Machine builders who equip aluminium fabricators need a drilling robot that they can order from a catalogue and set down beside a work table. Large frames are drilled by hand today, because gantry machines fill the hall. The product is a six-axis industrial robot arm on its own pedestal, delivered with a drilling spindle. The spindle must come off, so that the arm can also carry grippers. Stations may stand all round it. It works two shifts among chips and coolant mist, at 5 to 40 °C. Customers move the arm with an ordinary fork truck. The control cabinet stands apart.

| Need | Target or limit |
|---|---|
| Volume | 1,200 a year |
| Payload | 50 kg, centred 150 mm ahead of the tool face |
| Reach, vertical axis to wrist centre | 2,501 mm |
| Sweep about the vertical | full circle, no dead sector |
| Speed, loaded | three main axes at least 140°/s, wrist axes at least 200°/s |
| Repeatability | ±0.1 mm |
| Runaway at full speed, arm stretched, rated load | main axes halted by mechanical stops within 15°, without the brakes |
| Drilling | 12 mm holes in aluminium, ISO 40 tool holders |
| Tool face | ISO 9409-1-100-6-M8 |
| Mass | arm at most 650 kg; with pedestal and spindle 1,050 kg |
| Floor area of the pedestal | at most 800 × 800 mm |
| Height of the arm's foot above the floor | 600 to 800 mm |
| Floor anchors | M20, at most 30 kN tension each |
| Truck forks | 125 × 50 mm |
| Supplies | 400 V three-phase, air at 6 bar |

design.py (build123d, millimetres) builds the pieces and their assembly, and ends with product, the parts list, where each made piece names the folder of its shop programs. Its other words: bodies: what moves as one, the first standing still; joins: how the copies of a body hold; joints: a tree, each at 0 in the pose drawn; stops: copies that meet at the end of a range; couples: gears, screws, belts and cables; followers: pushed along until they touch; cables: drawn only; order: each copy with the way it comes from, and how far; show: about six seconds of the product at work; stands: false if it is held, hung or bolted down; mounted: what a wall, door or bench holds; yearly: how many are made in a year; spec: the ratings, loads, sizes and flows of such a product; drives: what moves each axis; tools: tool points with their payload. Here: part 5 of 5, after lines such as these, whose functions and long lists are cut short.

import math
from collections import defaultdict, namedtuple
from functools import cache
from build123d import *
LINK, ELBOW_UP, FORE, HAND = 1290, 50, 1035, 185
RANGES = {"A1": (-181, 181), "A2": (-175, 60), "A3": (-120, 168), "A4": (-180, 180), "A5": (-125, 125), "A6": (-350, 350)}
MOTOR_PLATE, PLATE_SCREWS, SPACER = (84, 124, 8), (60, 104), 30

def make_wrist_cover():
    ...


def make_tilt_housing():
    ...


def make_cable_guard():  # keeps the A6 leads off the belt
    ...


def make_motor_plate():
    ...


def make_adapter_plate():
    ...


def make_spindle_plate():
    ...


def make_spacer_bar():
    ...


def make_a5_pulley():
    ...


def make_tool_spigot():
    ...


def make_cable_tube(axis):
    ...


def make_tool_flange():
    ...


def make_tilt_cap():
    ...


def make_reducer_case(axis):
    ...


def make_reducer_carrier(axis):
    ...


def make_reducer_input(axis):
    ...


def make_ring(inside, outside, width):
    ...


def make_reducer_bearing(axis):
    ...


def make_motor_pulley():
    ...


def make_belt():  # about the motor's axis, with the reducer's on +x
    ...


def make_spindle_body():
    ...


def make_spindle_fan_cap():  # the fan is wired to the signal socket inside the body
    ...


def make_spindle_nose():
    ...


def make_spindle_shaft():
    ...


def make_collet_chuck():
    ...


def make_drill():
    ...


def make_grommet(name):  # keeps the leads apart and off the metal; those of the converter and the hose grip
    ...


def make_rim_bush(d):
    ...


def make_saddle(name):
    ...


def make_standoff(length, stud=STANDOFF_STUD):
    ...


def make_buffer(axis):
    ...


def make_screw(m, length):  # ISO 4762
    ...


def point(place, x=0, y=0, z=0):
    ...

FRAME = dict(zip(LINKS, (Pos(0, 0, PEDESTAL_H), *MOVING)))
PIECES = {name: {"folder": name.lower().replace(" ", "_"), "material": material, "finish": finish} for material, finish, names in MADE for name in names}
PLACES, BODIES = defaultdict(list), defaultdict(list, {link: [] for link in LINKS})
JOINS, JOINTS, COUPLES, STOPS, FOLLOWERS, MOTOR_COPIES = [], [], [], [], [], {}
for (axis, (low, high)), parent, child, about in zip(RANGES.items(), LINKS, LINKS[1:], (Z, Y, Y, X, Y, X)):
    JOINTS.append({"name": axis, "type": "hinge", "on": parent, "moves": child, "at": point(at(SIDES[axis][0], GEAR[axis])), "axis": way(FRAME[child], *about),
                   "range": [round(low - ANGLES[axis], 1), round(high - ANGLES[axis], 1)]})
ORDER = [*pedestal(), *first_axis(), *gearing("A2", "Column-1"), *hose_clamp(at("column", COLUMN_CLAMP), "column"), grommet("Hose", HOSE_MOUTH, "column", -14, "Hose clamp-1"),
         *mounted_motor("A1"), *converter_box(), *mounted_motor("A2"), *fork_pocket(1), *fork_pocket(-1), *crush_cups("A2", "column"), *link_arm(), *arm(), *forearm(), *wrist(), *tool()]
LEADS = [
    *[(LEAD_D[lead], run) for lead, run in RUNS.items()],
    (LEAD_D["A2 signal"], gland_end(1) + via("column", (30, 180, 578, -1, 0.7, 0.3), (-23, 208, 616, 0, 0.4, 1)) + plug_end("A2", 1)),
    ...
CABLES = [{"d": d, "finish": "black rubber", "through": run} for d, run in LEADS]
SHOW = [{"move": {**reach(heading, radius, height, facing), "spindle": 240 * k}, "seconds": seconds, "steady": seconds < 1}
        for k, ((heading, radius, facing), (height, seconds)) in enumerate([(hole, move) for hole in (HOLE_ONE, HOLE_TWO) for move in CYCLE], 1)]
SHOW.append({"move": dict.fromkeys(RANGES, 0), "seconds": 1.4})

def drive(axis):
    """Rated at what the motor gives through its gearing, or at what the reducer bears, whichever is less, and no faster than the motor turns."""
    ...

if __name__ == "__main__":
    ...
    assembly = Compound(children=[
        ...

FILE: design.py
        PLACES["A5 reducer case"][0] * make_reducer_case("A5"),  # A5 reducer case-1
        PLACES["A5 reducer carrier"][0] * make_reducer_carrier("A5"),  # A5 reducer carrier-1
        PLACES["A5 reducer input"][0] * make_reducer_input("A5"),  # A5 reducer input-1
        PLACES["A5 reducer bearing"][0] * make_reducer_bearing("A5"),  # A5 reducer bearing-1
        PLACES["A5 pulley"][0] * make_a5_pulley(),  # A5 pulley-1
        *[place * make_screw(6, 25) for place in PLACES["Screw M6x25"]],  # Screw M6x25
        *[place * make_screw(6, 20) for place in PLACES["Screw M6x20"]],  # Screw M6x20
        PLACES["A5 cable tube"][0] * make_cable_tube("A5"),  # A5 cable tube-1
        PLACES["A5 grommet"][0] * make_grommet("A5"),  # A5 grommet-1
        PLACES["Rim bush 25"][0] * make_rim_bush(25),  # Rim bush 25-1
        *[place * make_buffer("A5") for place in PLACES["A5 buffer"]],  # A5 buffer
        PLACES["Motor plate"][0] * make_motor_plate(),  # Motor plate-1
        PLACES["Motor pulley"][0] * make_motor_pulley(),  # Motor pulley-1
        PLACES["A5 belt"][0] * make_belt(),  # A5 belt-1
        *[place * make_ring(5.3, 10, 1) for place in PLACES["Washer M5"]],  # Washer M5
        *[place * make_standoff(SPACER, 10) for place in PLACES["Guard spacer"]],  # Guard spacer
        PLACES["Cable guard"][0] * make_cable_guard(),  # Cable guard-1
        PLACES["Screw M5x10"][0] * make_screw(5, 10),  # Screw M5x10-1
        PLACES["Wrist lead guide"][0] * make_saddle("Wrist lead guide"),  # Wrist lead guide-1
        PLACES["Hand lead clamp"][0] * make_saddle("Hand lead clamp"),  # Hand lead clamp-1
        PLACES["Wrist cover"][0] * make_wrist_cover(),  # Wrist cover-1
        PLACES["Tilt housing"][0] * make_tilt_housing(),  # Tilt housing-1
        PLACES["A6 reducer case"][0] * make_reducer_case("A6"),  # A6 reducer case-1
        PLACES["A6 reducer carrier"][0] * make_reducer_carrier("A6"),  # A6 reducer carrier-1
        PLACES["A6 reducer input"][0] * make_reducer_input("A6"),  # A6 reducer input-1
        PLACES["A6 reducer bearing"][0] * make_reducer_bearing("A6"),  # A6 reducer bearing-1
        *[place * make_screw(5, 20) for place in PLACES["Screw M5x20"]],  # Screw M5x20
        PLACES["Tilt cap"][0] * make_tilt_cap(),  # Tilt cap-1
        PLACES["Tool flange"][0] * make_tool_flange(),  # Tool flange-1
        PLACES["Spindle body"][0] * make_spindle_body(),  # Spindle body-1
        PLACES["Spindle fan cap"][0] * make_spindle_fan_cap(),  # Spindle fan cap-1
        PLACES["Spindle nose"][0] * make_spindle_nose(),  # Spindle nose-1
        PLACES["Spindle shaft"][0] * make_spindle_shaft(),  # Spindle shaft-1
        PLACES["Spindle plate"][0] * make_spindle_plate(),  # Spindle plate-1
        *[place * make_spacer_bar() for place in PLACES["Spacer bar"]],  # Spacer bar
        PLACES["Collet chuck"][0] * make_collet_chuck(),  # Collet chuck-1
        PLACES["Drill"][0] * make_drill(),  # Drill-1
        PLACES["Adapter plate"][0] * make_adapter_plate(),  # Adapter plate-1
        PLACES["Tool spigot"][0] * make_tool_spigot(),  # Tool spigot-1
    ])

product = {
    "name": "Six-axis industrial robot, 50 kg, 2501 mm, with drilling spindle",
    "yearly": 1200,
    "pieces": PIECES,
    "bodies": BODIES,
    "joins": JOINS,
    "joints": JOINTS,
    "couples": COUPLES,
    "stops": STOPS,
    "followers": FOLLOWERS,
    "drives": [*map(drive, RANGES), {"joint": "spindle", "by": ["Spindle body-1", "Spindle shaft-1"], "rated": 6, "peak": 7, "speed": 108000, "brake": False}],
    "tools": [{"on": "Tool flange-1", "at": point(FRAME["flange"], HAND), "payload_kg": 50}],
    # Supply, all from the cabinet. It holds the fuses, the inverters' overload trips and a two-channel stop circuit, which cuts the
    # inverters, lets the brakes close, and must be reset after a loss of power:
    #   400 V three-phase from six inverters, at the motor connector, rated and for two seconds at the peak: A1 18 and 36 A on 2.5 mm2; A2 25 and 51 A on 4 mm2;
    #     through the socket blocks A3 10 and 20 A on 1.5 mm2, and A4 to A6 2.2 and 4.4 A each on 0.5 mm2
    #   24 V, 5 A from the brake driver, at the motor connector: a pair in each power lead
    #   24 V, 0.3 A and the serial link, at the data socket: the converter board, which excites and reads six resolvers and winding sensors through the signal leads.
    #     The cabinet's battery holds this rail until the brakes have closed; the board keeps the motors' turns in its FRAM
    #   400 V, 18 A from the spindle's inverter, at the tool socket: through both hoses to the spindle's power socket
    #   24 V, 1 A and two inputs, at the valve socket: through the link hose to the manifold's three coils, and on from its second socket, by the spindle signal lead
    #     in the fore hose, to the spindle's fan and drawbar sensors. The inverter starts only on 'tool clamped'
    #   air, 6 bar, at the bulkhead union: the valves, and from them the spindle's tool release, taper blast and sealing air
    #   earth: the M8 bolt of the connector plate, a core in each power lead, and a lead to the link arm, which carries no motor
    "cables": CABLES,
    "order": ORDER,
    "show": SHOW,
    "stands": False,
    "mounted": ["Floor plate-1"],
    "spec": {"grams": 560000 + 320000 + 35000, "mates": [["Tool flange-1", "PCD 100"]]},
}
